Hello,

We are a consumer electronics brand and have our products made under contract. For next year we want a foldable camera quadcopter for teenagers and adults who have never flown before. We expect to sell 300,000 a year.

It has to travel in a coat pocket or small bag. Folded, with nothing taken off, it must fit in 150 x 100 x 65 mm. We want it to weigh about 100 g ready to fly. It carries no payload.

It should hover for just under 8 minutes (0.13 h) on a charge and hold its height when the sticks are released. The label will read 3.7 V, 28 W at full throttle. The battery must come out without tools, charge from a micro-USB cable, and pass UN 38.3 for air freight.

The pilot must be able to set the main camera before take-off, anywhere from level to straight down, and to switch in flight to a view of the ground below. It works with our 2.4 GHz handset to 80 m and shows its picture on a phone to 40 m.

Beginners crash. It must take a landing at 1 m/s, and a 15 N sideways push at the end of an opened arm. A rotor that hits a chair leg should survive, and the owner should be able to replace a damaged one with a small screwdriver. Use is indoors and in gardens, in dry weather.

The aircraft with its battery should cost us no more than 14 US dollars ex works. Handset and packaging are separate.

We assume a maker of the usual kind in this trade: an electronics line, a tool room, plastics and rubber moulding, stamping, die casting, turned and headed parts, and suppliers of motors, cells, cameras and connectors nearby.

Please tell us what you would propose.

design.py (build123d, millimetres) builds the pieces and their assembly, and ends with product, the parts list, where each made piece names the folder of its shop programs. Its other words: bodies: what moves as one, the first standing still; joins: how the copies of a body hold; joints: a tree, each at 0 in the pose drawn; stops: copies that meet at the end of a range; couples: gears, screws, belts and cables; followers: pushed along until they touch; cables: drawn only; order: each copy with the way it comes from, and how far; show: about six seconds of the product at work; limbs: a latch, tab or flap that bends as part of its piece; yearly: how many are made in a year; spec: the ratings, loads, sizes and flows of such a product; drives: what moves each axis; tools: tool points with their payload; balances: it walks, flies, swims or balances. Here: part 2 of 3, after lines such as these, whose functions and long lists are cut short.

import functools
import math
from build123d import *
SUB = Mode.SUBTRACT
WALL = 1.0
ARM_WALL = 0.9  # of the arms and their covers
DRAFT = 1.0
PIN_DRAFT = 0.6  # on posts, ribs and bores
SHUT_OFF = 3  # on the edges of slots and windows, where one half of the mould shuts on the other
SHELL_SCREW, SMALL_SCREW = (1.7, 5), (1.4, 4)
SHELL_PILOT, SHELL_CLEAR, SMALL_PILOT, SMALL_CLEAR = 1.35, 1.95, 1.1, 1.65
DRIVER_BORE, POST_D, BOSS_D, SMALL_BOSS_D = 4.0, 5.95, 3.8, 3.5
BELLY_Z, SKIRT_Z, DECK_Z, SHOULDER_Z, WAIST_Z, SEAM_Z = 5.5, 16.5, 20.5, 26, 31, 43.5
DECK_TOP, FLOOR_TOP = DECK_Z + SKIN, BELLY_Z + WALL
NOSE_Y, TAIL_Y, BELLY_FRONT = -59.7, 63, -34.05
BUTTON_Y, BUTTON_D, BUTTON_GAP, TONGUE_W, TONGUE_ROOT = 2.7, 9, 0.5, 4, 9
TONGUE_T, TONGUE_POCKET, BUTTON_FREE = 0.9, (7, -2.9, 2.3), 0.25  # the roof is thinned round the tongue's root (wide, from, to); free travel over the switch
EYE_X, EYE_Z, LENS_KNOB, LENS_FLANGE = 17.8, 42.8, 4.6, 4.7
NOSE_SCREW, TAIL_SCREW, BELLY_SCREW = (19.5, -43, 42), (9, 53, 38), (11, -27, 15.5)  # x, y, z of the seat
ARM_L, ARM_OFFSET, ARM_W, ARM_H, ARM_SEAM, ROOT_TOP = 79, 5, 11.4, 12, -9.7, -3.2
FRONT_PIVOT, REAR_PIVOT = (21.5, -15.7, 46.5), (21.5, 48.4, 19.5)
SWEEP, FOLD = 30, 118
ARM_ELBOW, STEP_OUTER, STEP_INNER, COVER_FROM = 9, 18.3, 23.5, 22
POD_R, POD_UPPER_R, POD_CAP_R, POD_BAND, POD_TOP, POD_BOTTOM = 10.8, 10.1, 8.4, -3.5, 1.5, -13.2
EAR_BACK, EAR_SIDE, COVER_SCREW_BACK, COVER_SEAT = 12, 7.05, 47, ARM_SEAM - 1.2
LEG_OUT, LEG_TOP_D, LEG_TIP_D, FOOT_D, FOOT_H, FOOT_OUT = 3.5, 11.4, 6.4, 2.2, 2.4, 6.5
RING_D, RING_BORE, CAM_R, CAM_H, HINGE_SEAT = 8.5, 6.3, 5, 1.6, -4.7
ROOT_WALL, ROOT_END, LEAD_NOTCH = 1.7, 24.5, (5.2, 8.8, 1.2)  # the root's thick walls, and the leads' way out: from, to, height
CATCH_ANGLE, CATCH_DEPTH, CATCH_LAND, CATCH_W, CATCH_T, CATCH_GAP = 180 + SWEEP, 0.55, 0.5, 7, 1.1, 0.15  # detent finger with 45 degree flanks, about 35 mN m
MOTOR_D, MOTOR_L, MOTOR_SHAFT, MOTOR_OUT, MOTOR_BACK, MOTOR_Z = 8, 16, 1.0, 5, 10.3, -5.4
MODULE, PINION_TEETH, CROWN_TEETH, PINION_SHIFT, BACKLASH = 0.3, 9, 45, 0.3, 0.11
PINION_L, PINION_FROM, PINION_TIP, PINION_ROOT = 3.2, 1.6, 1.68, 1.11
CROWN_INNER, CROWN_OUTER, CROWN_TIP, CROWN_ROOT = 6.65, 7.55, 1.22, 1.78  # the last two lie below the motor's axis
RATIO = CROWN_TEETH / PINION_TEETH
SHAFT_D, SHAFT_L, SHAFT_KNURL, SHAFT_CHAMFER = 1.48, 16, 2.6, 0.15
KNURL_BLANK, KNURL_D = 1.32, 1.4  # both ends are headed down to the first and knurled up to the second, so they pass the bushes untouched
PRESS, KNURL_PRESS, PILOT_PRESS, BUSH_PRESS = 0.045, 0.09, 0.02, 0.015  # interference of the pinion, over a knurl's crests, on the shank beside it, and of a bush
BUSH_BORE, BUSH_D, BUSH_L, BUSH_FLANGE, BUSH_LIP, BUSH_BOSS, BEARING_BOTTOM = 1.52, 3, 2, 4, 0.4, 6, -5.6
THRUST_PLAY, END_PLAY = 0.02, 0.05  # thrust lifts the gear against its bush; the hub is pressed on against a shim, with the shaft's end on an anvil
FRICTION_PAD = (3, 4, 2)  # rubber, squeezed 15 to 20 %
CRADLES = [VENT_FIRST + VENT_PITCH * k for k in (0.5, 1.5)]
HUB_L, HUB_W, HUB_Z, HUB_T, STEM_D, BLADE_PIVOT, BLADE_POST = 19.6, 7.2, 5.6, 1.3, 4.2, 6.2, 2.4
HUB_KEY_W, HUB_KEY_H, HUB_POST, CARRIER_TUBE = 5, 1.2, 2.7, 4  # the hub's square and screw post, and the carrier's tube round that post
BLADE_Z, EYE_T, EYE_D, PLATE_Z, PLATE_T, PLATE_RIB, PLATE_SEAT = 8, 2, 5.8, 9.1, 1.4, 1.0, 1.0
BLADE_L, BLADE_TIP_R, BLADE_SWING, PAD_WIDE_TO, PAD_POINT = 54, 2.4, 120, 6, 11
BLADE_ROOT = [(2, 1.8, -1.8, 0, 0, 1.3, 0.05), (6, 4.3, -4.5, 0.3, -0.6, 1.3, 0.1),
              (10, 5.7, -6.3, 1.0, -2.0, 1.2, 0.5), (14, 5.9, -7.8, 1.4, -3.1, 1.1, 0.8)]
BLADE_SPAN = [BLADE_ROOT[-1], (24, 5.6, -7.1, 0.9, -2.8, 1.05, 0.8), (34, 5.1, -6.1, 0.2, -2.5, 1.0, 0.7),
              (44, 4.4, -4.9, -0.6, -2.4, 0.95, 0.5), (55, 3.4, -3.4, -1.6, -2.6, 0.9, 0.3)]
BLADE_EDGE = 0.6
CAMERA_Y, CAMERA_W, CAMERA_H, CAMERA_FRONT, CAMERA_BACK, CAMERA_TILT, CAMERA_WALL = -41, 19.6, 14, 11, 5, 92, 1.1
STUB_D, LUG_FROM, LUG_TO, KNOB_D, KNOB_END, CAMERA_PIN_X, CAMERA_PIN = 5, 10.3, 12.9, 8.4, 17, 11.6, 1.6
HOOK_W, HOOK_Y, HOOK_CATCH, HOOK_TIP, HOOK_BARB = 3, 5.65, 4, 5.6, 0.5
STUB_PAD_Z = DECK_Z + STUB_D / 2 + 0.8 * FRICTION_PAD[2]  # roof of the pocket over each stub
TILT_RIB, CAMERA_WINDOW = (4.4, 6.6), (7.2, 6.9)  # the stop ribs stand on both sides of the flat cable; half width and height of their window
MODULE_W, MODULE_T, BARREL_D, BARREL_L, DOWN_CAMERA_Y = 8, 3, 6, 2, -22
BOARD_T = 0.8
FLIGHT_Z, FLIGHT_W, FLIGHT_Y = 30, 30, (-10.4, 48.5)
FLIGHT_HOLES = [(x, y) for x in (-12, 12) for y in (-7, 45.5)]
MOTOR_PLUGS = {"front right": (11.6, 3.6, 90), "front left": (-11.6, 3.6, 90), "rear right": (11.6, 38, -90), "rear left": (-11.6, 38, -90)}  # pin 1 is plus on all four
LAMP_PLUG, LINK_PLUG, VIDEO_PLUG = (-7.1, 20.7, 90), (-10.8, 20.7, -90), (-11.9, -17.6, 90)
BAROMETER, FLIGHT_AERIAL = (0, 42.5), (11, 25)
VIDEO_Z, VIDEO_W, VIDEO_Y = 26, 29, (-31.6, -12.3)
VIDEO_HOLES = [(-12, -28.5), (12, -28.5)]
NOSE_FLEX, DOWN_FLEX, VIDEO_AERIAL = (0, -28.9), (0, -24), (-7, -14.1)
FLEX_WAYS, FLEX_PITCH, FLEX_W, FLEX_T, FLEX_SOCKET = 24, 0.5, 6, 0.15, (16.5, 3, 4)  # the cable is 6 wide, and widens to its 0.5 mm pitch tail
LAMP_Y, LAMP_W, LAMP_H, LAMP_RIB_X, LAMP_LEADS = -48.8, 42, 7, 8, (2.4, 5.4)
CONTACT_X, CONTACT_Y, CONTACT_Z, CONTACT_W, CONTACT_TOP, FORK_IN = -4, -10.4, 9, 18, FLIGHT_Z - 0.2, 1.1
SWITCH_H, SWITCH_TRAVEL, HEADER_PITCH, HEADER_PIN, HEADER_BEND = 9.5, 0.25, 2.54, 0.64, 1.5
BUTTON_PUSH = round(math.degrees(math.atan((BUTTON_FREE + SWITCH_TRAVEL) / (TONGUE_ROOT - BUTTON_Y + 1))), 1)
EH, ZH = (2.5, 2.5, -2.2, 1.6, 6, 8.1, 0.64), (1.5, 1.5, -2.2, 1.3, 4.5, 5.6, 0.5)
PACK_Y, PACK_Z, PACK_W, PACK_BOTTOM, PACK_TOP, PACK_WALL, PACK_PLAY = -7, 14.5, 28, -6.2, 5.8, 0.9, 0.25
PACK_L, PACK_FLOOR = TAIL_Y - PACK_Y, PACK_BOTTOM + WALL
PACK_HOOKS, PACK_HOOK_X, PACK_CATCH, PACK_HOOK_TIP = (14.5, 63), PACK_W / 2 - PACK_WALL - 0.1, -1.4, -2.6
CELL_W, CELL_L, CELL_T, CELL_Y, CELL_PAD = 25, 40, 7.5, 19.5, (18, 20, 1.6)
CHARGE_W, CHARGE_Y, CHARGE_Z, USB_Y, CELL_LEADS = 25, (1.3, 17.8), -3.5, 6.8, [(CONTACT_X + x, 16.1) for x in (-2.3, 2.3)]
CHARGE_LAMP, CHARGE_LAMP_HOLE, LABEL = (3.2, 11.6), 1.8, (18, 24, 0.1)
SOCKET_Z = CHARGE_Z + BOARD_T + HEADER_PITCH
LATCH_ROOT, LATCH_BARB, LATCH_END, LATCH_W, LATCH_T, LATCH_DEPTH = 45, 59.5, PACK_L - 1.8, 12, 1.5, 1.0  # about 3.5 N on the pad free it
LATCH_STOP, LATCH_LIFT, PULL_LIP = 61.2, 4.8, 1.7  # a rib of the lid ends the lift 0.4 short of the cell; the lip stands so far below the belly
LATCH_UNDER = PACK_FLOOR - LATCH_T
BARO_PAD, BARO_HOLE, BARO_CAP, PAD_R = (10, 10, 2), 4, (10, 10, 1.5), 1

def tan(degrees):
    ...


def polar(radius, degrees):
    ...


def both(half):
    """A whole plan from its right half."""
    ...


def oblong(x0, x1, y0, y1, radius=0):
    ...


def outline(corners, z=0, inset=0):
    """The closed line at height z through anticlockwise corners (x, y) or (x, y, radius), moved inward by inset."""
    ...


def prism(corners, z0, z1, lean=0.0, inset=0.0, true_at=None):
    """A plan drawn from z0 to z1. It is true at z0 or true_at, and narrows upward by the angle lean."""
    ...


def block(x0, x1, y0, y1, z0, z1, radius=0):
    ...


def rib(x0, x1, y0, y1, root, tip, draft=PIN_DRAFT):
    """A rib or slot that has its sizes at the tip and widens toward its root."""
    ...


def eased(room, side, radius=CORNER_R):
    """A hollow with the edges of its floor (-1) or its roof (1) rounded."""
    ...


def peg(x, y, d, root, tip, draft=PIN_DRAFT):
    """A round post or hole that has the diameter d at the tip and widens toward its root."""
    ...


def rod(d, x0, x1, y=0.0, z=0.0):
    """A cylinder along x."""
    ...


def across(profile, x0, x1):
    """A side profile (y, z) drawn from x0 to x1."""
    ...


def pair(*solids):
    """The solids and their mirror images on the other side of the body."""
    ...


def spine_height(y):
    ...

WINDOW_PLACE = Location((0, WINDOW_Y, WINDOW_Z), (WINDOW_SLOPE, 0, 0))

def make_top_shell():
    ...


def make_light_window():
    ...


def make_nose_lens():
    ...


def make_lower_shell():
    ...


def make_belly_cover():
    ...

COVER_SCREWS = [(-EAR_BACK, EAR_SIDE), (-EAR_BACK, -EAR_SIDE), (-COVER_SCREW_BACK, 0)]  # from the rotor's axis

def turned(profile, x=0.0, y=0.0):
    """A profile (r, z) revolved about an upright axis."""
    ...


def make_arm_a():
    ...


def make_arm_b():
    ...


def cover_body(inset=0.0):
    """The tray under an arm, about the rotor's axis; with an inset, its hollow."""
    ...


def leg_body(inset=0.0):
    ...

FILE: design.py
def arm_cover(leg):
    seat, inner, tongue = COVER_SEAT, ARM_W / 2 - ARM_WALL - 0.25, ARM_W / 2 - ROOT_WALL - 0.2
    with BuildPart() as cover:
        add(cover_body())
        add(block(-EAR_BACK - SMALL_BOSS_D / 2, -EAR_BACK + SMALL_BOSS_D / 2, -EAR_SIDE - SMALL_BOSS_D / 2, EAR_SIDE + SMALL_BOSS_D / 2, seat, ARM_SEAM, 1.7))
        add(peg(-FOOT_OUT, 0, FOOT_D, POD_BOTTOM + 0.3, POD_BOTTOM - FOOT_H, 8))
        add(leg_body() if leg else across([(-2, POD_BOTTOM + 0.3), (-0.4, POD_BOTTOM - FOOT_H), (0.4, POD_BOTTOM - FOOT_H), (2, POD_BOTTOM + 0.3)], FOOT_OUT - 0.6, FOOT_OUT + 0.6))
        add(cover_body(ARM_WALL), mode=SUB)
        if leg:
            add(leg_body(ARM_WALL), mode=SUB)
        add(peg(*COVER_SCREWS[2], DRIVER_BORE + 2, -ARM_H + 0.5, ARM_SEAM, 0))
        add(block(ARM_ELBOW + 4 - ARM_L, COVER_FROM + 1.8 - ARM_L, -tongue, tongue, ARM_SEAM, ARM_SEAM + ARM_WALL))  # closes the root's channel
        for back in CRADLES:
            add(rib(-back - 0.45, -back + 0.45, -inner + 0.05, inner - 0.05, -ARM_H + 0.5, MOTOR_Z - 2))
        add(rod(MOTOR_D + 0.3, -CRADLES[1] - 1, -CRADLES[0] + 1, 0, MOTOR_Z), mode=SUB)
        add([peg(*COVER_SCREWS[2], DRIVER_BORE, -ARM_H - 1, seat, 0), *(peg(x, y, SMALL_CLEAR, -ARM_H, ARM_SEAM + 1, 0) for x, y in COVER_SCREWS)], mode=SUB)
    return cover.part


def make_leg_cover():
    return arm_cover(True)


def make_foot_cover():
    return arm_cover(False)


# ---------------------------------------------------------------- drives
def make_motor_can():
    with BuildPart() as can:
        Cylinder(MOTOR_D / 2, MOTOR_L, align=(Align.CENTER, Align.CENTER, Align.MAX))
        fillet(can.edges().group_by(Axis.Z)[-1], 0.4)
        add(peg(0, 0, 2.5, -0.1, 0.5, 0))
        add([peg(0, 0, MOTOR_D - 1, -MOTOR_L - 1, -MOTOR_L + 0.4, 0), peg(0, 0, MOTOR_SHAFT + 0.06, 1, -MOTOR_L + 2, 0)], mode=SUB)
    return can.part


def make_motor_shaft():
    with BuildPart() as shaft:
        add(peg(0, 0, MOTOR_SHAFT, 3 - MOTOR_L, MOTOR_OUT, 0))
        chamfer(shaft.edges().group_by(Axis.Z)[-1], 0.1)
    return shaft.part


PINION_PITCH_R = MODULE * PINION_TEETH / 2
PINION_BASE_R = PINION_PITCH_R * math.cos(math.radians(20))


def pinion_half_angle(radius):
    """Half the angle that an involute tooth of the pinion fills at that radius, in degrees."""
    involute = lambda angle: math.tan(angle) - angle
    on_pitch = (math.pi / 2 + 2 * PINION_SHIFT * tan(20)) / PINION_TEETH
    return math.degrees(on_pitch + involute(math.radians(20)) - involute(math.acos(min(PINION_BASE_R / radius, 1))))


def make_pinion():
    radii = [PINION_ROOT, PINION_BASE_R, (PINION_BASE_R + PINION_TIP) / 2, PINION_TIP]
    pitch = 360 / PINION_TEETH
    with BuildPart() as pinion:
        with BuildSketch():
            with BuildLine():
                for k in range(PINION_TEETH):
                    rise, fall = ([polar(r, k * pitch + s * pinion_half_angle(r)) for r in radii] for s in (-1, 1))
                    for flank in (rise, fall):
                        Line(*flank[:2])
                        ThreePointArc(*flank[1:])
                    Line(rise[-1], fall[-1])
                    Line(fall[0], polar(PINION_ROOT, (k + 1) * pitch - pinion_half_angle(PINION_ROOT)))
            make_face()
            Circle((MOTOR_SHAFT - PRESS) / 2, mode=SUB)
        extrude(amount=PINION_L)
    return pinion.part


def crown_tooth_section(radius):
    """A crown tooth is a rack tooth whose flanks lean the more, the further out it lies."""
    rolling = radius / RATIO
    lean = math.tan(math.acos(PINION_BASE_R / rolling))
    half = rolling * math.radians(180 / PINION_TEETH - pinion_half_angle(rolling)) - BACKLASH / 2
    tip, root = half - (rolling - CROWN_TIP) * lean, half + (CROWN_ROOT + 0.05 - rolling) * lean
    return Wire.make_polygon([(radius, y, MOTOR_Z - depth) for y, depth in ((-root, CROWN_ROOT + 0.05), (root, CROWN_ROOT + 0.05), (tip, CROWN_TIP), (-tip, CROWN_TIP))])


GEAR_FACE = MOTOR_Z - CROWN_ROOT
GEAR_TOP = BEARING_BOTTOM - BUSH_LIP - THRUST_PLAY
SHAFT_BOTTOM = HUB_Z - SHAFT_L
GEAR_STEP = SHAFT_BOTTOM + SHAFT_KNURL


def make_crown_gear():
    tooth = Solid.make_loft([crown_tooth_section(r) for r in (CROWN_INNER, CROWN_OUTER)], ruled=True)
    with BuildPart() as gear:
        with BuildSketch(Plane.XZ):
            bore, grip, rim, back = (SHAFT_D - PILOT_PRESS) / 2, (KNURL_D - KNURL_PRESS) / 2, CROWN_OUTER + 0.15, GEAR_FACE - WALL
            Polygon((bore, GEAR_TOP - 0.2), (bore, GEAR_STEP + SHAFT_CHAMFER), (grip, GEAR_STEP), (grip, SHAFT_BOTTOM + 0.2), (1.8, SHAFT_BOTTOM + 0.2), (1.9, back), (rim, back), (rim, GEAR_FACE),
                    (1.9, GEAR_FACE), (1.8, GEAR_TOP), (bore + 0.2, GEAR_TOP), align=None)
        revolve(axis=Axis.Z)
        with PolarLocations(0, CROWN_TEETH):
            add(tooth)
    return gear.part


def shaft_profile(end_d):
    """The shaft's outline (r, z) with both ends of that diameter; it is the same either way round."""
    half = [(0, 0), (end_d / 2 - SHAFT_CHAMFER, 0), (end_d / 2, SHAFT_CHAMFER), (end_d / 2, SHAFT_KNURL), (SHAFT_D / 2, SHAFT_KNURL + SHAFT_CHAMFER)]
    return half + [(r, SHAFT_L - z) for r, z in reversed(half)]


def make_rotor_shaft():
    with BuildPart() as shaft:  # the knurls are drawn plain, over their crests
        with BuildSketch(Plane.XZ):
            Polygon(*shaft_profile(KNURL_D), align=None)
        revolve(axis=Axis.Z)
    return shaft.part


def make_bush():
    with BuildPart() as bush:
        add([peg(0, 0, BUSH_FLANGE, 0, BUSH_LIP, 0), peg(0, 0, BUSH_D, 0, -BUSH_L, 0)])
        chamfer(bush.edges().group_by(Axis.Z)[0], 0.25)
        Hole(BUSH_BORE / 2)
    return bush.part


# ---------------------------------------------------------------- rotors
HUB_PLAN = oblong(-HUB_L / 2, HUB_L / 2, -HUB_W / 2, HUB_W / 2, 3.2)
HUB_KEY = oblong(-HUB_KEY_W / 2, HUB_KEY_W / 2, -HUB_KEY_W / 2, HUB_KEY_W / 2, 0.5)


def make_hub():
    bottom = POD_TOP + BUSH_LIP + END_PLAY
    with BuildPart() as hub:  # stays on the shaft; its post ends 0.2 under the clamp plate, so that the screw clamps the carrier
        add([prism(HUB_KEY, HUB_Z - HUB_KEY_H, HUB_Z, PIN_DRAFT, 0, HUB_Z), peg(0, 0, STEM_D, HUB_Z - 0.5, bottom), peg(0, 0, HUB_POST, HUB_Z, PLATE_Z - 0.2)])
        bore, grip, step = (SHAFT_D - PILOT_PRESS) / 2, (KNURL_D - KNURL_PRESS) / 2, HUB_Z - SHAFT_KNURL
        add([turned([(0, bottom), (bore + 0.2, bottom), (bore, bottom + 0.3), (bore, step - SHAFT_CHAMFER), (grip, step), (grip, HUB_Z), (0, HUB_Z)]),
             peg(0, 0, SMALL_PILOT, PLATE_Z + 1, HUB_Z - 1, 0)], mode=SUB)
    return hub.part


def make_blade_carrier():
    with BuildPart() as carrier:  # drops over the hub's square and post, and rests on the square
        add([prism(HUB_PLAN, HUB_Z, HUB_Z + HUB_T), prism(HUB_KEY, HUB_Z - HUB_KEY_H, HUB_Z, -PIN_DRAFT, -WALL - 0.05), peg(0, 0, CARRIER_TUBE, HUB_Z + HUB_T, PLATE_Z)])
        add(pair(peg(BLADE_PIVOT, 0, BLADE_POST, HUB_Z + HUB_T, PLATE_Z + 0.4, 0)))
        chamfer(carrier.edges().group_by(Axis.Z)[-1], 0.25)
        add([prism(HUB_KEY, HUB_Z - 2 * HUB_KEY_H, HUB_Z, PIN_DRAFT, -0.05, HUB_Z), peg(0, 0, HUB_POST + 0.1, HUB_Z - 1, PLATE_Z + 0.2)], mode=SUB)
    return carrier.part


def make_clamp_plate():
    with BuildPart() as plate:
        add(prism(HUB_PLAN, 0, PLATE_T + PLATE_RIB, 2))
        with BuildSketch(Plane.XY.offset(PLATE_T)):  # pockets between rim and ribs
            add(Face(outline(HUB_PLAN, 0, 0.95)))
            Rectangle(HUB_L, 0.9, mode=SUB)
            Circle(2.75, mode=SUB)
            with GridLocations(2 * BLADE_PIVOT, 1, 2, 1):
                Rectangle(0.9, HUB_W, mode=SUB)
        extrude(amount=PLATE_RIB, mode=SUB)
        add([peg(0, 0, 3.3, PLATE_T + 2, PLATE_SEAT, 2), peg(0, 0, SMALL_CLEAR, -1, 3, 0)], mode=SUB)
        add(pair(peg(BLADE_PIVOT, 0, BLADE_POST + 0.15, -1, 0.5, 0)), mode=SUB)
    return plate.part


def blade_line(row, side):
    """Three points on the upper (1) or lower (-1) side of a blade's section, or on its camber line (0)."""
    x, lead, trail, high, low, thick, camber = row
    edge = side * BLADE_EDGE / 2
    return [Vector(x, lead, high + edge), Vector(x, (lead + trail) / 2, (high + low) / 2 + camber + side * thick / 2), Vector(x, trail, low + edge)]


def blade_section(row):
    top, bottom = blade_line(row, 1), blade_line(row, -1)
    return Wire([Edge.make_three_point_arc(*top), Edge.make_line(top[2], bottom[2]), Edge.make_three_point_arc(*bottom[::-1]), Edge.make_line(bottom[0], top[0])])


def blade(hand):
    tip = BLADE_SPAN[-1][1] + 0.05
    with BuildPart() as part:
        add([Solid.make_loft([blade_section(row) for row in rows]) for rows in (BLADE_ROOT, BLADE_SPAN)])
        add(prism([(-5, -14), (BLADE_L - 6, -14), (BLADE_L - 6, -tip - 1.3), (BLADE_L, -tip + 0.15, BLADE_TIP_R), (BLADE_L, tip - 0.15, BLADE_TIP_R),
                   (BLADE_L - 6, tip + 1.1), (BLADE_L - 6, 14), (-5, 14)], -6, 6), mode=Mode.INTERSECT)
        with BuildSketch(Plane.XY.offset(-EYE_T / 2)):  # the pointed root pad with its eye
            Circle(EYE_D / 2)
            add(Face(outline([(0, -EYE_D / 2), (PAD_WIDE_TO, -EYE_D / 2, 7), (PAD_POINT, 0, 1.4), (PAD_WIDE_TO, EYE_D / 2, 7), (0, EYE_D / 2)])))
        extrude(amount=EYE_T)
        Hole(BLADE_POST / 2 + 0.1)
        if hand < 0:
            mirror(about=Plane.XZ, mode=Mode.REPLACE)
    return part.part


def make_blade_ccw():
    return blade(1)


def make_blade_cw():
    return blade(-1)


# ---------------------------------------------------------------- cameras (local z is the line of sight)
CAMERA_PLAN = oblong(-CAMERA_W / 2, CAMERA_W / 2, -CAMERA_H / 2, CAMERA_H / 2, 3)
MODULE_SEAT = CAMERA_FRONT - 1.6


def knob_notches():
    return pair(block(KNOB_END - 1.2, KNOB_END + 1, 2.2, 4, -0.6, 0.6))


def half_trunnions(side):
    """Half of each friction stub with its knob, on one side of the housing's seam."""
    whole = rod(STUB_D, CAMERA_W / 2 - 0.6, KNOB_END).fuse(rod(KNOB_D, LUG_TO + 0.4, LUG_TO + 2.2), rod(KNOB_D - 2, LUG_TO + 1, KNOB_END)).clean()
    return pair((whole & block(0, 20, -6, 6, 0, 6 * side)) - knob_notches()[0])


def top_and_bottom(solid):
    return [solid, solid.mirror(Plane.XZ)]


def hook_window(reach):
    """The window in the front half that a hook snaps into, drawn outward to reach."""
    return block(-HOOK_W / 2 - 0.2, HOOK_W / 2 + 0.2, HOOK_Y, reach, HOOK_CATCH - 0.05, HOOK_TIP)


def under_barb():
    """The notch through which the mould forms a hook's barb."""
    return rib(-HOOK_W / 2 - 0.2, HOOK_W / 2 + 0.2, HOOK_Y, CAMERA_H, -CAMERA_BACK, HOOK_CATCH, SHUT_OFF)


def make_camera_front():
    with BuildPart() as half:
        add(prism(CAMERA_PLAN, 0, CAMERA_FRONT, DRAFT))
        fillet(half.faces().sort_by(Axis.Z)[-1].edges(), 1)
        add(half_trunnions(1))
        add(prism(CAMERA_PLAN, -1, MODULE_SEAT, DRAFT, CAMERA_WALL, 0), mode=SUB)
        add(pair(block(MODULE_W / 2 + 0.12, MODULE_W / 2 + 0.12 + CAMERA_WALL, -3, 3, MODULE_SEAT - 2, MODULE_SEAT + 0.3)))
        with BuildSketch(Plane.XY.offset(CAMERA_FRONT)):
            RectangleRounded(14, 9, 2)
        extrude(amount=-0.5, mode=SUB)
        add([peg(0, 0, BARREL_D + 0.25, MODULE_SEAT - 1, CAMERA_FRONT + 1, 0), *pair(peg(CAMERA_PIN_X, 0, CAMERA_PIN + 0.1, -1, 1.5, 0)),
             *top_and_bottom(hook_window(CAMERA_H))], mode=SUB)
    return half.part


def camera_back_body(inset=0.0):
    return Solid.make_loft([outline(oblong(-CAMERA_W / 2 + x, CAMERA_W / 2 - x, -CAMERA_H / 2 + y, CAMERA_H / 2 - y, 3), z, 1.12 * inset)
                            for x, y, z in ((0.3, 2.8, -CAMERA_BACK + inset), (0, 0, 0))], ruled=True)


def make_camera_back():
    with BuildPart() as half:
        add([camera_back_body(), *half_trunnions(-1)])
        add(pair(rib(*TILT_RIB, 0.06, 1.2, -CAMERA_BACK + 0.5, CAMERA_Y - BELLY_FRONT - 1.4)))  # these stop the tilt at level
        add(camera_back_body(CAMERA_WALL), mode=SUB)
        add(pair(peg(CAMERA_PIN_X, 0, CAMERA_PIN, -0.5, 1.3, 0)))
        hook = [(HOOK_Y - 1.5, -2.4), (HOOK_Y, -2.4), (HOOK_Y, HOOK_CATCH), (HOOK_Y + HOOK_BARB, HOOK_CATCH), (HOOK_Y + HOOK_BARB, HOOK_CATCH + 0.4),
                (HOOK_Y - 0.2, HOOK_TIP), (HOOK_Y - 1.15, HOOK_TIP)]
        add(top_and_bottom(across(hook, -HOOK_W, HOOK_W) & rib(-HOOK_W / 2, HOOK_W / 2, 0, CAMERA_H, -3, HOOK_TIP + 0.1)))
        add(top_and_bottom(under_barb()), mode=SUB)
        tail = (FLEX_WAYS + 2) * FLEX_PITCH / 2
        add(block(-tail, tail, 1.5, 2.6, -CAMERA_BACK - 1, -CAMERA_BACK + 2), mode=SUB)  # way for the flat cable and its tail
    return half.part


def make_camera_module():
    with BuildPart() as module:
        Box(MODULE_W, MODULE_W, MODULE_T, align=(Align.CENTER, Align.CENTER, Align.MAX))
        add(peg(0, 0, BARREL_D, 0, BARREL_L, 0))
        add(peg(0, 0, 3.6, BARREL_L + 0.01, BARREL_L - 0.9, 30), mode=SUB)
    return module.part


def make_camera_lens():
    with BuildPart() as lens:
        add(peg(0, 0, 3.5, BARREL_L - 0.9, BARREL_L - 0.2, 0))
        fillet(lens.edges().group_by(Axis.Z)[-1], 0.55)
    return lens.part


# ---------------------------------------------------------------- battery module
PACK_PLAN = oblong(-PACK_W / 2, PACK_W / 2, 0, PACK_L, 1.6)
PACK_PINS = [(-9.2, PACK_L - 4.5), (9.2, PACK_L - 4.5)]


def pack_body(side, inset=0.0):
    """The tray (-1) or the lid (1); with an inset, its hollow."""
    end = PACK_TOP if side > 0 else PACK_BOTTOM
    return prism(PACK_PLAN, -side * inset, end - side * inset, side * PIN_DRAFT, inset, 0)


def pack_room(side):
    """The hollow of the tray (-1) or the lid (1), with its corners rounded."""
    return eased(prism(PACK_PLAN, -side, PACK_TOP - PACK_WALL if side > 0 else PACK_FLOOR, side * PIN_DRAFT, PACK_WALL, 0), side)


def pack_ports(side):
    """The part of the openings for the power socket and the micro-USB B socket that lies in the tray (-1) or the lid (1)."""
    top = CHARGE_Z + BOARD_T
    ports = [(oblong(CONTACT_X - 5.5, CONTACT_X + 5.5, -3, PACK_WALL + 0.5), top - 0.15, top + 2 * HEADER_PITCH + 0.2),
             (oblong(PACK_W / 2 - PACK_WALL - 0.5, PACK_W / 2 + 3, USB_Y - 4.4, USB_Y + 4.4), top - 0.4, top + 3.2)]
    return [prism(plan, -side, high if side > 0 else low, side * SHUT_OFF, true_at=0) for plan, low, high in ports]


def lengthwise(profile, y, wide):
    """A profile (x, z) of the pack's right side, drawn that wide about y."""
    return across(profile, -y - wide / 2, -y + wide / 2).rotate(Axis.Z, -90)


def hook_notches(side):
    """The notches through which the mould forms the catches in the tray (-1) and the barbs on the lid (1)."""
    catch, end = PACK_CATCH - 0.05 * (side > 0), side * 7.5
    return pair(*(rib(PACK_HOOK_X, PACK_W, y - HOOK_W / 2 - 0.2, y + HOOK_W / 2 + 0.2, end, catch, SHUT_OFF) for y in PACK_HOOKS))


def make_battery_tray():
    floor, half = PACK_FLOOR, LATCH_W / 2
    pad = oblong(-half, half, LATCH_BARB + 2.2, LATCH_END - 0.1)
    thumb = BELLY_Z - PACK_Z + 0.6  # with its ribs the pad stays 0.2 inside the belly's face
    with BuildPart() as tray:
        add(pack_body(-1))
        add([across([(LATCH_ROOT - 6.5, PACK_BOTTOM), (LATCH_ROOT - 4.5, LATCH_UNDER), (LATCH_ROOT, LATCH_UNDER), (LATCH_ROOT, PACK_BOTTOM)], -half - 2, half + 2),
             block(-half, half, LATCH_ROOT, LATCH_END, LATCH_UNDER, PACK_BOTTOM)])  # the tongue and its root are thickened outward
        add(across([(LATCH_BARB - 2.9, LATCH_UNDER), (LATCH_BARB - 0.5, LATCH_UNDER - LATCH_DEPTH), (LATCH_BARB, LATCH_UNDER - LATCH_DEPTH), (LATCH_BARB, LATCH_UNDER)], -3, 3))
        add(prism(pad, thumb, LATCH_UNDER, -2, 0.1, LATCH_UNDER))
        add([block(-wide / 2, wide / 2, y, y + 0.8, thumb - 0.4, thumb) for y, wide in ((LATCH_BARB + 2.8 + 1.45 * k, 5 + 1.2 * k) for k in range(4))])
        add(rib(-half - 1, half + 1, PACK_L - 1.18, PACK_L - 0.18, PACK_BOTTOM, BELLY_Z - PACK_Z - PULL_LIP))  # the thumb that presses the pad draws the pack by this lip
        add([pack_room(-1), eased(prism(pad, thumb + 1, floor + 0.5, -2, 1.1, PACK_BOTTOM), -1), *pack_ports(-1)], mode=SUB)
        add(pair(block(CHARGE_W / 2 - 1.2, PACK_W / 2 - 0.5, CHARGE_Y[0] + 10.5, CHARGE_Y[1] + 0.5, floor - 0.2, CHARGE_Z),
                 block(CHARGE_W / 2 - 1.2, PACK_W / 2 - 0.5, 0.6, CHARGE_Y[0] + 1.2, floor - 0.2, CHARGE_Z)))
        add(rib(-PACK_W / 2 + 0.6, PACK_W / 2 - 0.6, CHARGE_Y[1] + 0.15, CHARGE_Y[1] + 1.1, floor - 0.2, CHARGE_Z + BOARD_T + 0.3))
        add([peg(x, y, 3.4, floor - 0.2, 0) for x, y in PACK_PINS])
        add([*(peg(x, y, 1.6, 1, -2.4, 0) for x, y in PACK_PINS), *hook_notches(-1)], mode=SUB)
        with BuildSketch(Plane.XY.offset(PACK_BOTTOM)):  # bed of the label
            with Locations((0, LATCH_ROOT / 2)):
                RectangleRounded(*LABEL[:2], 2)
        extrude(amount=LABEL[2], mode=SUB)
        with BuildSketch(Plane.XY.offset(LATCH_UNDER - 0.2)):  # frees the latch's tongue
            for grow, mode in ((0.8, Mode.ADD), (0, SUB)):
                with Locations((0, LATCH_ROOT)):
                    Rectangle(LATCH_W + 2 * grow, LATCH_END - LATCH_ROOT + 0.7 * grow, align=(Align.CENTER, Align.MIN), mode=mode)
        extrude(amount=LATCH_T + 0.4, mode=SUB)
    return tray.part


CHARGE_HOLDS = [(-11.1, 3), (-9.5, 16.4), (9.5, 16.4)]


def make_battery_lid():
    roof, x, catch = PACK_TOP - PACK_WALL + 0.2, PACK_HOOK_X, PACK_CATCH - 0.05
    hook = [(x - 1.5, roof), (x - 1, PACK_HOOK_TIP), (x - 0.15, PACK_HOOK_TIP), (x + HOOK_BARB, catch - 0.3), (x + HOOK_BARB, catch), (x, catch), (x, roof)]
    stop = PACK_FLOOR + (LATCH_STOP - LATCH_ROOT) * tan(LATCH_LIFT)
    with BuildPart() as lid:
        add(pack_body(1))
        add([pack_room(1), *pack_ports(1)], mode=SUB)
        add([peg(*at, 1.8, roof, CHARGE_Z + BOARD_T + 0.05) for at in CHARGE_HOLDS])
        add([p for at in PACK_PINS for p in (peg(*at, 3, roof, 0), peg(*at, 1.45, 0, -1.7, 0), peg(*at, 1.05, -1.7, -2.1, 26))])
        add(rib(-LATCH_W / 2, LATCH_W / 2, LATCH_STOP - 1, LATCH_STOP, roof, stop))  # the latch's tongue stops on this, behind the cell
        add(pair(*(lengthwise(hook, y, 2 * HOOK_W) & rib(0, PACK_W, y - HOOK_W / 2, y + HOOK_W / 2, roof + 1, PACK_HOOK_TIP - 0.1) for y in PACK_HOOKS)))
        add([*hook_notches(1), peg(*CHARGE_LAMP, CHARGE_LAMP_HOLE, PACK_TOP + 1, roof - 1, 0)], mode=SUB)  # the charging lamp shows through the hole
    return lid.part


def make_cell():
    with BuildPart() as cell:
        Box(CELL_W, CELL_L, CELL_T, align=(Align.CENTER, Align.MIN, Align.MIN))
        fillet(cell.edges().filter_by(Axis.Y), 2.4)
    return cell.part


def pad(wide, long, thick, hole=0):
    with BuildPart() as part:
        with BuildSketch():
            RectangleRounded(wide, long, PAD_R)
            if hole:
                Circle(hole / 2, mode=SUB)
        extrude(amount=thick)
    return part.part


def make_cell_pad():
    return pad(*CELL_PAD)


def make_friction_pad():
    return pad(*FRICTION_PAD)


def make_barometer_pad():
    return pad(*BARO_PAD, BARO_HOLE)  # open-cell foam: the sensor stands free in the hole and breathes through the ring's sides


def make_barometer_cap():
    return pad(*BARO_CAP)  # shuts out draught and light, 1 mm over the sensor's port


# ---------------------------------------------------------------- boards and what stands on them
FLIGHT_PLAN = oblong(-FLIGHT_W / 2, FLIGHT_W / 2, *FLIGHT_Y, 2)
VIDEO_PLAN = oblong(-VIDEO_W / 2, VIDEO_W / 2, *VIDEO_Y, 1)
CHARGE_PLAN = oblong(-CHARGE_W / 2, CHARGE_W / 2, *CHARGE_Y, 1)
LAMP_PLAN = both([(LAMP_RIB_X - 0.75, -LAMP_H / 2), (LAMP_RIB_X - 0.75, 1.2 - LAMP_H / 2, 0.5), (LAMP_RIB_X + 0.75, 1.2 - LAMP_H / 2, 0.5),
                  (LAMP_RIB_X + 0.75, -LAMP_H / 2), (LAMP_W / 2, -LAMP_H / 2, 2), (LAMP_W / 2, LAMP_H / 2, 2)])
CONTACT_PLAN = oblong(-CONTACT_W / 2, CONTACT_W / 2, -CONTACT_TOP, -CONTACT_Z, 0.5)
BOARD_HOLE = 1.7


def board(plan, holes=()):
    with BuildPart() as part:
        with BuildSketch():
            add(Face(outline(plan)))
            for hole in holes:
                with Locations(hole):
                    Circle(BOARD_HOLE / 2, mode=SUB)
        extrude(amount=BOARD_T)
    return part.part


def make_flight_board():
    return board(FLIGHT_PLAN, FLIGHT_HOLES)


def make_video_board():
    return board(VIDEO_PLAN, VIDEO_HOLES)


def make_lamp_board():
    return board(LAMP_PLAN)


def make_contact_board():
    return board(CONTACT_PLAN)


def make_charge_board():
    return board(CHARGE_PLAN)


def jst_socket(series, ways):
    """A top-entry socket with its pins, and the slot that keys its plug."""
    pitch, end, front, back, high, _, pin = series
    half = (ways - 1) * pitch / 2 + end
    with BuildPart() as socket:
        add(block(-half, half, front, back, 0, high))
        add([block(-half + 0.5, half - 0.5, front + 0.5, back - 0.5, 1.5, high + 1), block(-0.6, 0.6, back - 0.7, back + 1, 2.3, high + 1)], mode=SUB)
        with Locations((0, 0, 1.5)), GridLocations(pitch, 1, ways, 1):
            Cylinder(pin / 2, high - 2.2, align=(Align.CENTER, Align.CENTER, Align.MIN))
    return socket.part


def jst_plug(series, ways):
    """Its plug; the sprung contacts that grip the pins are drawn as tight holes"""
    pitch, end, front, back, high, mated, pin = series
    half = (ways - 1) * pitch / 2 + end - 0.05
    with BuildPart() as plug:
        add([block(-half + 0.5, half - 0.5, front + 0.55, back - 0.55, 1.5, high + 0.05), block(-half, half, front, back - 0.55, high + 0.05, mated),
             block(-0.5, 0.5, back - 0.7, back, 2.5, mated)])
        with Locations((0, 0, 1.5)), GridLocations(pitch, 1, ways, 1):
            Cylinder(pin / 2 - 0.005, high - 2, align=(Align.CENTER, Align.CENTER, Align.MIN), mode=SUB)
    return plug.part


def make_two_way_socket():
    return jst_socket(EH, 2)


def make_two_way_plug():
    return jst_plug(EH, 2)


def make_lamp_socket():
    return jst_socket(ZH, 2)


def make_lamp_plug():
    return jst_plug(ZH, 2)


def make_link_socket():
    return jst_socket(ZH, 4)


def make_link_plug():
    return jst_plug(ZH, 4)


def make_flex_socket():
    long, wide, high = FLEX_SOCKET
    with BuildPart() as socket:  # for a 0.5 mm pitch flat cable with a 0.3 mm tail, pushed in from above
        Box(long, wide, high, align=(Align.CENTER, Align.CENTER, Align.MIN))
        with BuildSketch(Plane.XY.offset(high)):
            Rectangle((FLEX_WAYS + 1) * FLEX_PITCH + 0.1, 0.6)
        extrude(amount=1 - high, mode=SUB)
    return socket.part


def make_power_header():
    with BuildPart() as header:  # 2.54 mm pin header, 0.64 mm square pins
        Box(4 * HEADER_PITCH, 2 * HEADER_PITCH, 2.5, align=(Align.CENTER, Align.CENTER, Align.MIN))
        with GridLocations(HEADER_PITCH, HEADER_PITCH, 4, 2):
            Box(HEADER_PIN, HEADER_PIN, 8.5, align=(Align.CENTER, Align.CENTER, Align.MIN))
    return header.part


def make_power_socket():
    with BuildPart() as socket:  # its mate, lying on the board
        Box(4 * HEADER_PITCH + 0.2, 8.5, 2 * HEADER_PITCH, align=(Align.CENTER, Align.MIN, Align.MIN))
        with Locations(*((0, 0, k * HEADER_PITCH) for k in (0.5, 1.5))), GridLocations(HEADER_PITCH, 1, 4, 1):
            Box(HEADER_PIN, 7, HEADER_PIN, align=(Align.CENTER, Align.MIN, Align.CENTER), mode=SUB)
    return socket.part


def make_board_header():
    half = HEADER_PIN / 2
    with BuildPart() as header:  # angled 2.54 mm header that joins two boards at a right angle; its pins are drawn as far as the boards
        add(block(-2 * HEADER_PITCH, 2 * HEADER_PITCH, 0, 2 * HEADER_PITCH, -HEADER_PITCH, 0))
        for row in (0, 1):
            y, z = (row + 0.5) * HEADER_PITCH, -(row + 1) * HEADER_PITCH - HEADER_BEND
            with GridLocations(HEADER_PITCH, 1, 4, 1):
                add(across([(0, z - half), (y + half, z - half), (y + half, -1), (y - half, -1), (y - half, z + half), (0, z + half)], -half, half))
    return header.part


def make_switch_body():
    with BuildPart() as body:
        Box(6, 6, 3.5, align=(Align.CENTER, Align.CENTER, Align.MIN))
        with GridLocations(7.4, 4.5, 2, 2):
            Box(1.6, 0.7, 0.3, align=(Align.CENTER, Align.CENTER, Align.MIN))
        add(peg(0, 0, 3.7, 4, 2.7 - SWITCH_TRAVEL, 0), mode=SUB)
    return body.part


def make_switch_button():
    with BuildPart() as button:
        add(peg(0, 0, 3.5, 2.7, SWITCH_H, 0))
        chamfer(button.edges().group_by(Axis.Z)[-1], 0.15)
    return button.part


def tapping_screw(d, length):
    """Pan head, cross recess; the head bears on z = 0."""
    head, high = 1.9 * d, 0.83 * d
    with BuildPart() as screw:
        add(turned([(0, -length), (0.1 * d, -length), (d / 2, 0.8 * d - length), (d / 2, 0), (head / 2, 0), (head / 2, 0.58 * high), (0.35 * head, high), (0, high)]))
        add([Solid.make_loft([outline(oblong(-r, r, -0.11 * d, 0.11 * d), z) for r, z in ((0.15 * d, 0.3 * high), (0.55 * d, high + 0.01))], ruled=True).rotate(Axis.Z, a)
             for a in (0, 90)], mode=SUB)
    return screw.part


def make_shell_screw():
    return tapping_screw(*SHELL_SCREW)


def make_small_screw():
    return tapping_screw(*SMALL_SCREW)


# ---------------------------------------------------------------- where everything stands
# Each corner: hand of its arm, side, pivot, heading, angle of its hub, and how far each blade stands off straight
CORNERS = {"front right": (1, 1, FRONT_PIVOT, -SWEEP, -29, (-20, 71)),
           "front left": (-1, -1, FRONT_PIVOT, 180 + SWEEP, -58, (8, -6)),
           "rear right": (-1, 1, REAR_PIVOT, SWEEP, -6, (65, 109)),
           "rear left": (1, -1, REAR_PIVOT, 180 - SWEEP, 90, (41, -19))}
FLIP = Rot(180, 0, 0)
HAND = {name: c[0] for name, c in CORNERS.items()}
ARM_AT = {name: Location((side * pivot[0], *pivot[1:]), heading) for name, (_, side, pivot, heading, _, _) in CORNERS.items()}
POD_AT = {name: ARM_AT[name] * Pos(ARM_L, -HAND[name] * ARM_OFFSET) for name in CORNERS}
MOTOR_AT = {name: POD_AT[name] * Pos(-MOTOR_BACK, 0, MOTOR_Z) * Rot(0, 90, 0) for name in CORNERS}
HUB_AT = {name: Location(POD_AT[name].position, c[4]) for name, c in CORNERS.items()}
BLADES_AT = {name: [HUB_AT[name] * Rot(0, 0, 180 * k) * Location((BLADE_PIVOT, 0, BLADE_Z), swing) for k, swing in enumerate(c[5])] for name, c in CORNERS.items()}
CAMERA_AT = Location((0, CAMERA_Y, DECK_Z), (90, 0, 0))
MODULES_AT = [CAMERA_AT * Pos(0, 0, MODULE_SEAT), Pos(0, DOWN_CAMERA_Y, FLOOR_TOP) * FLIP]
PADS_AT = [*(at * Location((-sum(CRADLES) / 2, 0, ARM_WALL - ARM_H), 90) for at in POD_AT.values()), *(Pos(s * CAMERA_PIN_X, CAMERA_Y, STUB_PAD_Z) * FLIP for s in (1, -1))]
PACK_AT = Pos(0, PACK_Y, PACK_Z)
LAMP_AT = Location((0, LAMP_Y, EYE_Z), (90, 0, 0))
CONTACT_AT = Location((CONTACT_X, CONTACT_Y, 0), (-90, 0, 0))
FLIGHT_TOP, VIDEO_TOP = FLIGHT_Z + BOARD_T, VIDEO_Z + BOARD_T
TWO_WAYS_AT = [Location((x, y, FLIGHT_TOP), turn) for x, y, turn in MOTOR_PLUGS.values()]

LAMP_PLUG_AT, *LINKS_AT = [Location((x, y, z), turn) for (x, y, turn), z in ((LAMP_PLUG, FLIGHT_TOP), (LINK_PLUG, FLIGHT_TOP), (VIDEO_PLUG, VIDEO_TOP))]
SHELL_SEATS = [NOSE_SCREW, (*FRONT_PIVOT[:2], FRONT_PIVOT[2] + HINGE_SEAT), TAIL_SCREW, BELLY_SCREW, (*REAR_PIVOT[:2], REAR_PIVOT[2] + HINGE_SEAT)]

if __name__ == "__main__":
    arm_a, arm_b, leg_cover, foot_cover = make_arm_a(), make_arm_b(), make_leg_cover(), make_foot_cover()
    can, motor_shaft, pinion, crown_gear = make_motor_can(), make_motor_shaft(), make_pinion(), make_crown_gear()
    rotor_shaft, bush, hub, blade_carrier, clamp_plate = make_rotor_shaft(), make_bush(), make_hub(), make_blade_carrier(), make_clamp_plate()
    blade_cw, blade_ccw, module, lens = make_blade_cw(), make_blade_ccw(), make_camera_module(), make_camera_lens()
    two_way_socket, two_way_plug, link_socket, link_plug = make_two_way_socket(), make_two_way_plug(), make_link_socket(), make_link_plug()
    shell_screw, small_screw, friction_pad, flex_socket = make_shell_screw(), make_small_screw(), make_friction_pad(), make_flex_socket()
    pods = list(POD_AT.values())
    assembly = Compound(children=[
        Location() * make_lower_shell(),  # Lower shell-1
        Location() * make_top_shell(),  # Top shell-1
        Location() * make_belly_cover(),  # Belly cover-1
        WINDOW_PLACE * make_light_window(),  # Light window-1
        Location() * make_nose_lens(),  # Nose lens-1
        *[ARM_AT[n] * arm_a for n in CORNERS if HAND[n] > 0],  # Arm A
        *[ARM_AT[n] * arm_b for n in CORNERS if HAND[n] < 0],  # Arm B
        *[at * leg_cover for at in pods[:2]],  # Leg cover
        *[at * foot_cover for at in pods[2:]],  # Foot cover
        *[at * can for at in MOTOR_AT.values()],  # Motor can
        *[at * motor_shaft for at in MOTOR_AT.values()],  # Motor shaft
        *[at * Pos(0, 0, PINION_FROM) * pinion for at in MOTOR_AT.values()],  # Pinion
        *[at * crown_gear for at in pods],  # Crown gear
        *[at * Pos(0, 0, SHAFT_BOTTOM) * rotor_shaft for at in pods],  # Rotor shaft
        *[at * end * bush for at in pods for end in (Pos(0, 0, POD_TOP), Pos(0, 0, BEARING_BOTTOM) * FLIP)],  # Bush
        *[at * hub for at in HUB_AT.values()],  # Hub
        *[at * blade_carrier for at in HUB_AT.values()],  # Blade carrier
        *[at * Pos(0, 0, PLATE_Z) * clamp_plate for at in HUB_AT.values()],  # Clamp plate
        *[at * blade_cw for n in CORNERS if HAND[n] > 0 for at in BLADES_AT[n]],  # Blade CW
        *[at * blade_ccw for n in CORNERS if HAND[n] < 0 for at in BLADES_AT[n]],  # Blade CCW
        *[at * friction_pad for at in PADS_AT],  # Friction pad
        CAMERA_AT * make_camera_front(),  # Camera front-1
        CAMERA_AT * make_camera_back(),  # Camera back-1
        *[at * module for at in MODULES_AT],  # Camera module
        *[at * lens for at in MODULES_AT],  # Camera lens
        PACK_AT * make_battery_tray(),  # Battery tray-1
        PACK_AT * make_battery_lid(),  # Battery lid-1
        PACK_AT * Pos(0, CELL_Y + CELL_PAD[1] / 2 + 1, PACK_FLOOR) * make_cell_pad(),  # Cell pad-1
        PACK_AT * Pos(0, CELL_Y, PACK_FLOOR + CELL_PAD[2]) * make_cell(),  # Cell-1
        PACK_AT * Pos(0, 0, CHARGE_Z) * make_charge_board(),  # Charge board-1
        PACK_AT * Pos(CONTACT_X, 0, CHARGE_Z + BOARD_T) * make_power_socket(),  # Power socket-1
        CONTACT_AT * make_contact_board(),  # Contact board-1
        CONTACT_AT * Pos(0, -PACK_Z - SOCKET_Z, BOARD_T) * make_power_header(),  # Power header-1
        Pos(CONTACT_X, CONTACT_Y + BOARD_T, FLIGHT_Z) * make_board_header(),  # Board header-1
        Pos(0, 0, FLIGHT_Z) * make_flight_board(),  # Flight board-1
        Pos(0, 0, VIDEO_Z) * make_video_board(),  # Video board-1
        LAMP_AT * make_lamp_board(),  # Lamp board-1
        Pos(*BAROMETER, FLIGHT_TOP) * make_barometer_pad(),  # Barometer pad-1
        Pos(*BAROMETER, FLIGHT_TOP + BARO_PAD[2]) * make_barometer_cap(),  # Barometer cap-1
        Pos(0, BUTTON_Y, FLIGHT_TOP) * make_switch_body(),  # Switch body-1
        Pos(0, BUTTON_Y, FLIGHT_TOP) * make_switch_button(),  # Switch button-1
        *[at * two_way_socket for at in TWO_WAYS_AT],  # Two-way socket
        *[at * two_way_plug for at in TWO_WAYS_AT],  # Two-way plug
        *[at * link_socket for at in LINKS_AT],  # Link socket
        *[at * link_plug for at in LINKS_AT],  # Link plug
        LAMP_PLUG_AT * make_lamp_socket(),  # Lamp socket-1
        LAMP_PLUG_AT * make_lamp_plug(),  # Lamp plug-1
        *[Pos(*at, VIDEO_TOP) * flex_socket for at in (NOSE_FLEX, DOWN_FLEX)],  # Flex socket
        *[Pos(s * x, y, z - WALL) * FLIP * shell_screw for x, y, z in SHELL_SEATS for s in (1, -1)],  # Shell screw
        *[at * Pos(x, y, COVER_SEAT) * FLIP * small_screw for at in pods for x, y in COVER_SCREWS],  # Cover screw
        *[at * Pos(0, 0, PLATE_Z + PLATE_SEAT) * small_screw for at in HUB_AT.values()],  # Hub screw
        *[Pos(x, y, z) * small_screw for holes, z in ((FLIGHT_HOLES, FLIGHT_TOP), (VIDEO_HOLES, VIDEO_TOP)) for x, y in holes],  # Board screw
    ])

# ---------------------------------------------------------------- the product
BLACK, BLUE, SMOKE = "#26282a plastic", "clear #174a7c", "clear #101e30"
MOTOR = "coreless motor 8 x 16, shaft 1, 3.7 V, 60000 rpm idle, 0.4 ohm"
CAMERA = "camera module OV2640 8 x 8 with lens and 24-way flat cable, 3 V 0.14 W"
SWITCH = "tactile switch 6 x 6 x 9.5, surface mount, 2.6 N"


def made(name, material, finish):
    return {name: {"folder": name.lower().replace(" ", "_"), "material": material, "finish": finish}}


def bought(name, what, material, finish, grams):
    return {name: {"bought": what, "material": material, "finish": finish, "grams": grams}}


PIECES = [*(made(name, "ABS", BLACK) for name in ("Lower shell", "Top shell", "Belly cover", "Arm A", "Arm B", "Leg cover", "Foot cover", "Clamp plate",
                                                  "Camera front", "Camera back", "Battery tray", "Battery lid")),
          made("Light window", "PC", BLUE), made("Nose lens", "PC", SMOKE), made("Blade CW", "PP", BLACK), made("Blade CCW", "PP", BLACK),
          made("Hub", "acetal (POM)", BLACK), made("Blade carrier", "acetal (POM)", BLACK), made("Pinion", "PA6", "white plastic"), made("Crown gear", "acetal (POM)", "white plastic"), made("Rotor shaft", "stainless steel 304", "stainless steel"),
          made("Friction pad", "rubber EPDM", "black rubber"), made("Cell pad", "foam", "black foam"), *(made(f"Barometer {name}", "foam", "black foam") for name in ("pad", "cap")),
          *(made(f"{name} board", "FR4", "green") for name in ("Flight", "Video", "Lamp", "Contact", "Charge")),
          bought("Motor can", MOTOR, "steel, nickel plated", "nickel", 3.2), bought("Motor shaft", MOTOR, "stainless steel", "steel", 0.15),
          bought("Bush", "flanged sintered bronze bush 1.5 x 3 x 2, oiled", "sintered bronze", "bronze", 0.1),
          bought("Camera module", CAMERA, "plastic", "black plastic", 0.4), bought("Camera lens", CAMERA, "glass", "#1a2440 plastic", 0.02),
          bought("Cell", "lithium polymer pouch cell 752540, 3.7 V, 650 mAh, 25C, with its own protection board and a thermistor on it", "foil pouch, lithium polymer", "silver foil", 14.5),
          bought("Power header", "pin header 2x4, 2.54 mm pitch, straight, 3 A a pin", "PBT with gold-plated pins", "black plastic", 0.4),
          bought("Power socket", "pin socket 2x4, 2.54 mm pitch, angled, 3 A a pin", "PBT with bronze contacts", "black plastic", 0.6),
          bought("Board header", "pin header 2x4, 2.54 mm pitch, angled, 3 A a pin", "PBT with tinned pins", "black plastic", 0.45),
          bought("Switch body", SWITCH, "pa6", "black plastic", 0.25), bought("Switch button", SWITCH, "pom", "grey plastic", 0.06),
          bought("Two-way socket", "JST EH socket B2B-EH-A, 2 ways, 3 A", "pa6", "white plastic", 0.13), bought("Two-way plug", "JST EH plug EHR-2, 2 ways, 3 A", "pa6", "white plastic", 0.12),
          bought("Link socket", "JST ZH socket B4B-ZR, 4 ways, 1 A", "pa6", "white plastic", 0.1), bought("Link plug", "JST ZH plug ZHR-4, 4 ways, 1 A", "pa6", "white plastic", 0.08),
          bought("Lamp socket", "JST ZH socket B2B-ZR, 2 ways, 1 A", "pa6", "white plastic", 0.06), bought("Lamp plug", "JST ZH plug ZHR-2, 2 ways, 1 A", "pa6", "white plastic", 0.04),
          bought("Flex socket", "flat cable socket, 24 ways, 0.5 mm pitch, top entry, push-in", "pa6", "white plastic", 0.25),
          {"Shell screw": {"bought": "TAPPING {}x{}".format(*SHELL_SCREW)}},
          *({f"{name} screw": {"bought": "TAPPING {}x{}".format(*SMALL_SCREW)}} for name in ("Cover", "Hub", "Board"))]

UP, DOWN = (0, 0, 1), (0, 0, -1)
NUMBER = {name: k + 1 for k, name in enumerate(CORNERS)}
ARM_COPY = {"front right": "Arm A-1", "front left": "Arm B-1", "rear right": "Arm B-2", "rear left": "Arm A-2"}
COVER_COPY = {"front right": "Leg cover-1", "front left": "Leg cover-2", "rear right": "Foot cover-1", "rear left": "Foot cover-2"}
BLADE_COPIES = {name: [f"Blade {'CW' if HAND[name] > 0 else 'CCW'}-{k + 2 * name.startswith('rear')}" for k in (1, 2)] for name in CORNERS}
# Full throttle on a cell at 3.7 V is 7000 rpm and 1.8 A: 2.16 V of back-EMF, 0.72 V in the winding, 0.18 V in switch, shunt, plug and leads, 0.61 V in the pack.
# That lifts 1.4 times the weight (1.7 on a full cell, 1.3 at 3.5 V). It hovers at 5900 rpm and 1.3 A. The peak is the torque at the current limit of 2.3 A.
ROTOR_RPM, ROTOR_TORQUE, PEAK_TORQUE = 7000, 0.0043, 0.0055
ROTOR_THRUST, LANDING, HAND_PUSH = 0.39, 7, 15  # newtons: at full throttle, on each leg at 1 m/s, and at an arm's tip against its stops


def point(at, x=0.0, y=0.0, z=0.0):
    return [round(v, 3) for v in (at * Pos(x, y, z)).position]


def way(at, x, y, z):
    return [round(v, 4) for v in ((at * Pos(x, y, z)).position - at.position).normalized()]


def copies(name, first, last):
    return [f"{name}-{k}" for k in range(first, last + 1)]


def put(what, side=None, travel=20):
    return {"put": what if isinstance(what, list) else [what], **({"from": list(side), "travel": travel} if side else {})}


def straight(name):
    """Joint values at which a rotor's blades stand straight out, as in flight."""
    return {f"{name} blade {k + 1}": -swing for k, swing in enumerate(CORNERS[name][5])}


def stowed(name):
    """Joint values at which the hub lies across its arm and both blades lie back along it."""
    hand, _, _, heading, hub_angle, swings = CORNERS[name]
    inner, outer = (9, 2) if name.startswith("rear") else (1, 0)
    turn = (heading + 90 * hand - hub_angle + 180) % 360 - 180
    return {f"{name} rotor": turn, f"{name} blade 1": hand * (90 + inner) - swings[0], f"{name} blade 2": hand * (outer - 90) - swings[1]}


FLIGHT_SOCKETS = ["Link socket-1", "Lamp socket-1", *copies("Two-way socket", 1, 4)]
PLUGS = [*copies("Link plug", 1, 2), "Lamp plug-1", *copies("Two-way plug", 1, 4)]
bodies = {"frame": ["Lower shell-1"], "camera": ["Camera front-1", "Camera back-1", "Camera module-1", "Camera lens-1"], "switch": ["Switch button-1"],
          "battery": ["Battery tray-1", "Battery lid-1", "Cell pad-1", "Cell-1", "Charge board-1", "Power socket-1"]}
joins = [["Light window-1", "Top shell-1", "glue"], ["Camera back-1", "Camera front-1", "snap"], ["Camera module-1", "Camera front-1", "glue"],
         ["Camera module-2", "Belly cover-1", "glue"], *([f"Camera lens-{k}", f"Camera module-{k}", "glue"] for k in (1, 2)),
         ["Battery lid-1", "Battery tray-1", "snap"], ["Cell pad-1", "Battery tray-1", "glue"],
         *([pad_copy, "Lower shell-1", "glue"] for pad_copy in copies("Friction pad", 5, 6)), ["Cell-1", "Cell pad-1", "glue"],
         ["Barometer pad-1", "Flight board-1", "glue"], ["Barometer cap-1", "Barometer pad-1", "glue"], ["Power socket-1", "Charge board-1", "solder"],
         *([part, "Contact board-1", "solder"] for part in ("Power header-1", "Board header-1")),
         *([part, "Video board-1", "solder"] for part in ("Link socket-2", *copies("Flex socket", 1, 2))),
         *([part, "Flight board-1", "solder"] for part in ("Switch body-1", "Board header-1", *FLIGHT_SOCKETS)),
         *([plug, plug.replace("plug", "socket"), "press"] for plug in PLUGS)]
joints = [{"name": "camera tilt", "type": "hinge", "on": "frame", "moves": "camera", "at": point(CAMERA_AT), "axis": [1, 0, 0], "range": [0, CAMERA_TILT],
           "holds_by": ["Friction pad-5", "Camera front-1"]},
          {"name": "battery slide", "type": "slide", "on": "frame", "moves": "battery", "at": point(PACK_AT), "axis": [0, 1, 0], "range": [0, PACK_L + 2],
           "comes_out": True, "after": {"battery latch": LATCH_LIFT}, "holds_by": ["battery latch", "Belly cover-1"]},
          {"name": "switch", "type": "slide", "on": "frame", "moves": "switch", "at": [0, BUTTON_Y, FLIGHT_TOP + SWITCH_H], "axis": DOWN, "range": [0, SWITCH_TRAVEL]}]
limbs = [{"name": "power button", "of": "Top shell-1", "at": [0, TONGUE_ROOT, spine_height(TONGUE_ROOT) - TONGUE_T / 2], "axis": [1, 0, 0], "range": [0, BUTTON_PUSH],
          "box": [[-BUTTON_D / 2 - 0.1, BUTTON_Y - BUTTON_D / 2 - 0.1, FLIGHT_TOP], [BUTTON_D / 2 + 0.1, TONGUE_ROOT, 54]]},
         {"name": "battery latch", "of": "Battery tray-1", "at": point(PACK_AT, 0, LATCH_ROOT, PACK_FLOOR - LATCH_T / 2), "axis": [1, 0, 0], "range": [0, LATCH_LIFT],
          "box": [[-LATCH_W / 2 - 0.2, LATCH_ROOT, PACK_BOTTOM - 4], [LATCH_W / 2 + 0.2, LATCH_END + 0.2, PACK_FLOOR + 0.2]]}]
stops = [{"joint": "camera tilt", "at": 0, "between": ["Camera back-1", "Belly cover-1"]},
         {"joint": "camera tilt", "at": CAMERA_TILT, "between": ["Camera front-1", "Belly cover-1"]},
         {"joint": "battery slide", "at": 0, "between": ["Battery tray-1", "Belly cover-1"]},
         {"joint": "battery latch", "at": LATCH_LIFT, "between": ["battery latch", "Battery lid-1"]}]
followers = [{"joint": "switch", "between": ["Switch button-1", "power button"], "toward": -1}]
couples, drives, arm_steps = [], [], []
# A blade swings freely, and spinning pulls it straight
for name, (hand, side, pivot, _, _, swings) in CORNERS.items():
    n, front, arm_copy = NUMBER[name], name.startswith("front"), ARM_COPY[name]
    bushes, screws, blades = copies("Bush", 2 * n - 1, 2 * n), copies("Cover screw", 3 * n - 2, 3 * n), BLADE_COPIES[name]
    can, pinion, gear, shaft, hub = (f"{piece}-{n}" for piece in ("Motor can", "Pinion", "Crown gear", "Rotor shaft", "Hub"))
    below, above = ("Lower shell-1", "Top shell-1") if front else ("Belly cover-1", "Lower shell-1")
    rear = name.replace("front", "rear")
    bodies |= {f"{name} arm": [arm_copy, COVER_COPY[name], can, f"Friction pad-{n}", *bushes, *screws], f"{name} motor": [f"Motor shaft-{n}", pinion],
               f"{name} rotor": [gear, shaft, hub, f"Blade carrier-{n}", f"Clamp plate-{n}", f"Hub screw-{n}"], f"{name} blade 1": blades[:1], f"{name} blade 2": blades[1:]}
    joins += [[pinion, f"Motor shaft-{n}", "press"], [gear, shaft, "press"], [hub, shaft, "press"], [f"Friction pad-{n}", COVER_COPY[name], "glue"],
              *([b, arm_copy, "press"] for b in bushes)]
    joints += [{"name": f"{name} fold", "type": "hinge", "on": "frame", "moves": f"{name} arm", "at": point(ARM_AT[name]), "axis": [0, 0, hand], "range": [0, FOLD],
                "after": stowed(rear) | ({f"{rear} fold": FOLD} | stowed(name) if front else {}), "holds_by": [arm_copy, above]},
               {"name": f"{name} rotor", "type": "hinge", "on": f"{name} arm", "moves": f"{name} rotor", "at": point(POD_AT[name]), "axis": UP},
               {"name": f"{name} motor", "type": "hinge", "on": f"{name} arm", "moves": f"{name} motor", "at": point(MOTOR_AT[name]), "axis": way(MOTOR_AT[name], 0, 0, 1)}]
    for k, swing in enumerate(swings):
        joints.append({"name": f"{name} blade {k + 1}", "type": "hinge", "on": f"{name} rotor", "moves": f"{name} blade {k + 1}", "at": point(BLADES_AT[name][k]), "axis": UP,
                       "range": [-BLADE_SWING - swing, BLADE_SWING - swing], "after": {f"{name} blade {2 - k}": -swings[1 - k]}, "holds_by": "load"})
    stops += [{"joint": f"{name} fold", "at": end, "between": [arm_copy, below]} for end in (0, FOLD)]
    root = 47.5 if front else DECK_Z
    xs = sorted(side * (pivot[0] - r) for r in (CAM_R - CATCH_DEPTH - 0.2, CAM_R + CATCH_GAP + CATCH_T + 0.2))
    limbs.append({"name": f"{name} detent", "of": above, "at": [side * (pivot[0] - CAM_R - CATCH_GAP - CATCH_T / 2), pivot[1], root], "axis": [0, side, 0], "range": [0, 4],
                  "box": [[xs[0], pivot[1] - CATCH_W / 2 - 0.3, pivot[2] + ARM_SEAM], [xs[1], pivot[1] + CATCH_W / 2 + 0.3, root - 0.1]]})
    followers.append({"joint": f"{name} detent", "between": [f"{name} detent", arm_copy], "toward": -1})
    couples.append({"follows": f"{name} motor", "drive": f"{name} rotor", "ratio": -RATIO, "between": [pinion, gear]})
    drives.append({"joint": f"{name} rotor", "by": [can, f"Motor shaft-{n}"], "rated": ROTOR_TORQUE, "peak": PEAK_TORQUE, "speed": ROTOR_RPM * 6})
    arm_steps += [{"group": f"{name} motor", "steps": [put([can, f"Motor shaft-{n}"]), put(pinion, way(MOTOR_AT[name], 0, 0, 1), 8)]},
                  {"group": f"{name} spindle", "steps": [put(shaft), put(gear, DOWN, 8)]},
                  {"group": f"{name} cover", "steps": [put(COVER_COPY[name]), put(f"Friction pad-{n}", UP, 8)]},
                  {"group": f"{name} arm", "steps": [put(arm_copy), put(bushes[0], UP, 6), put(bushes[1], DOWN, 10), put(f"@{name} motor", DOWN, 14),
                                                     put(f"@{name} spindle", DOWN, 22), put(hub, UP, 8),  # while the pod is open for the anvil
                                                     put(f"@{name} cover", DOWN, 10), put(screws, DOWN, 10),
                                                     put(f"Blade carrier-{n}", UP, 10), put(blades, UP, 10), put(f"Clamp plate-{n}", UP, 6), put(f"Hub screw-{n}", UP, 8)]}]

AHEAD, ASTERN = (0, -1, 0), (0, 1, 0)
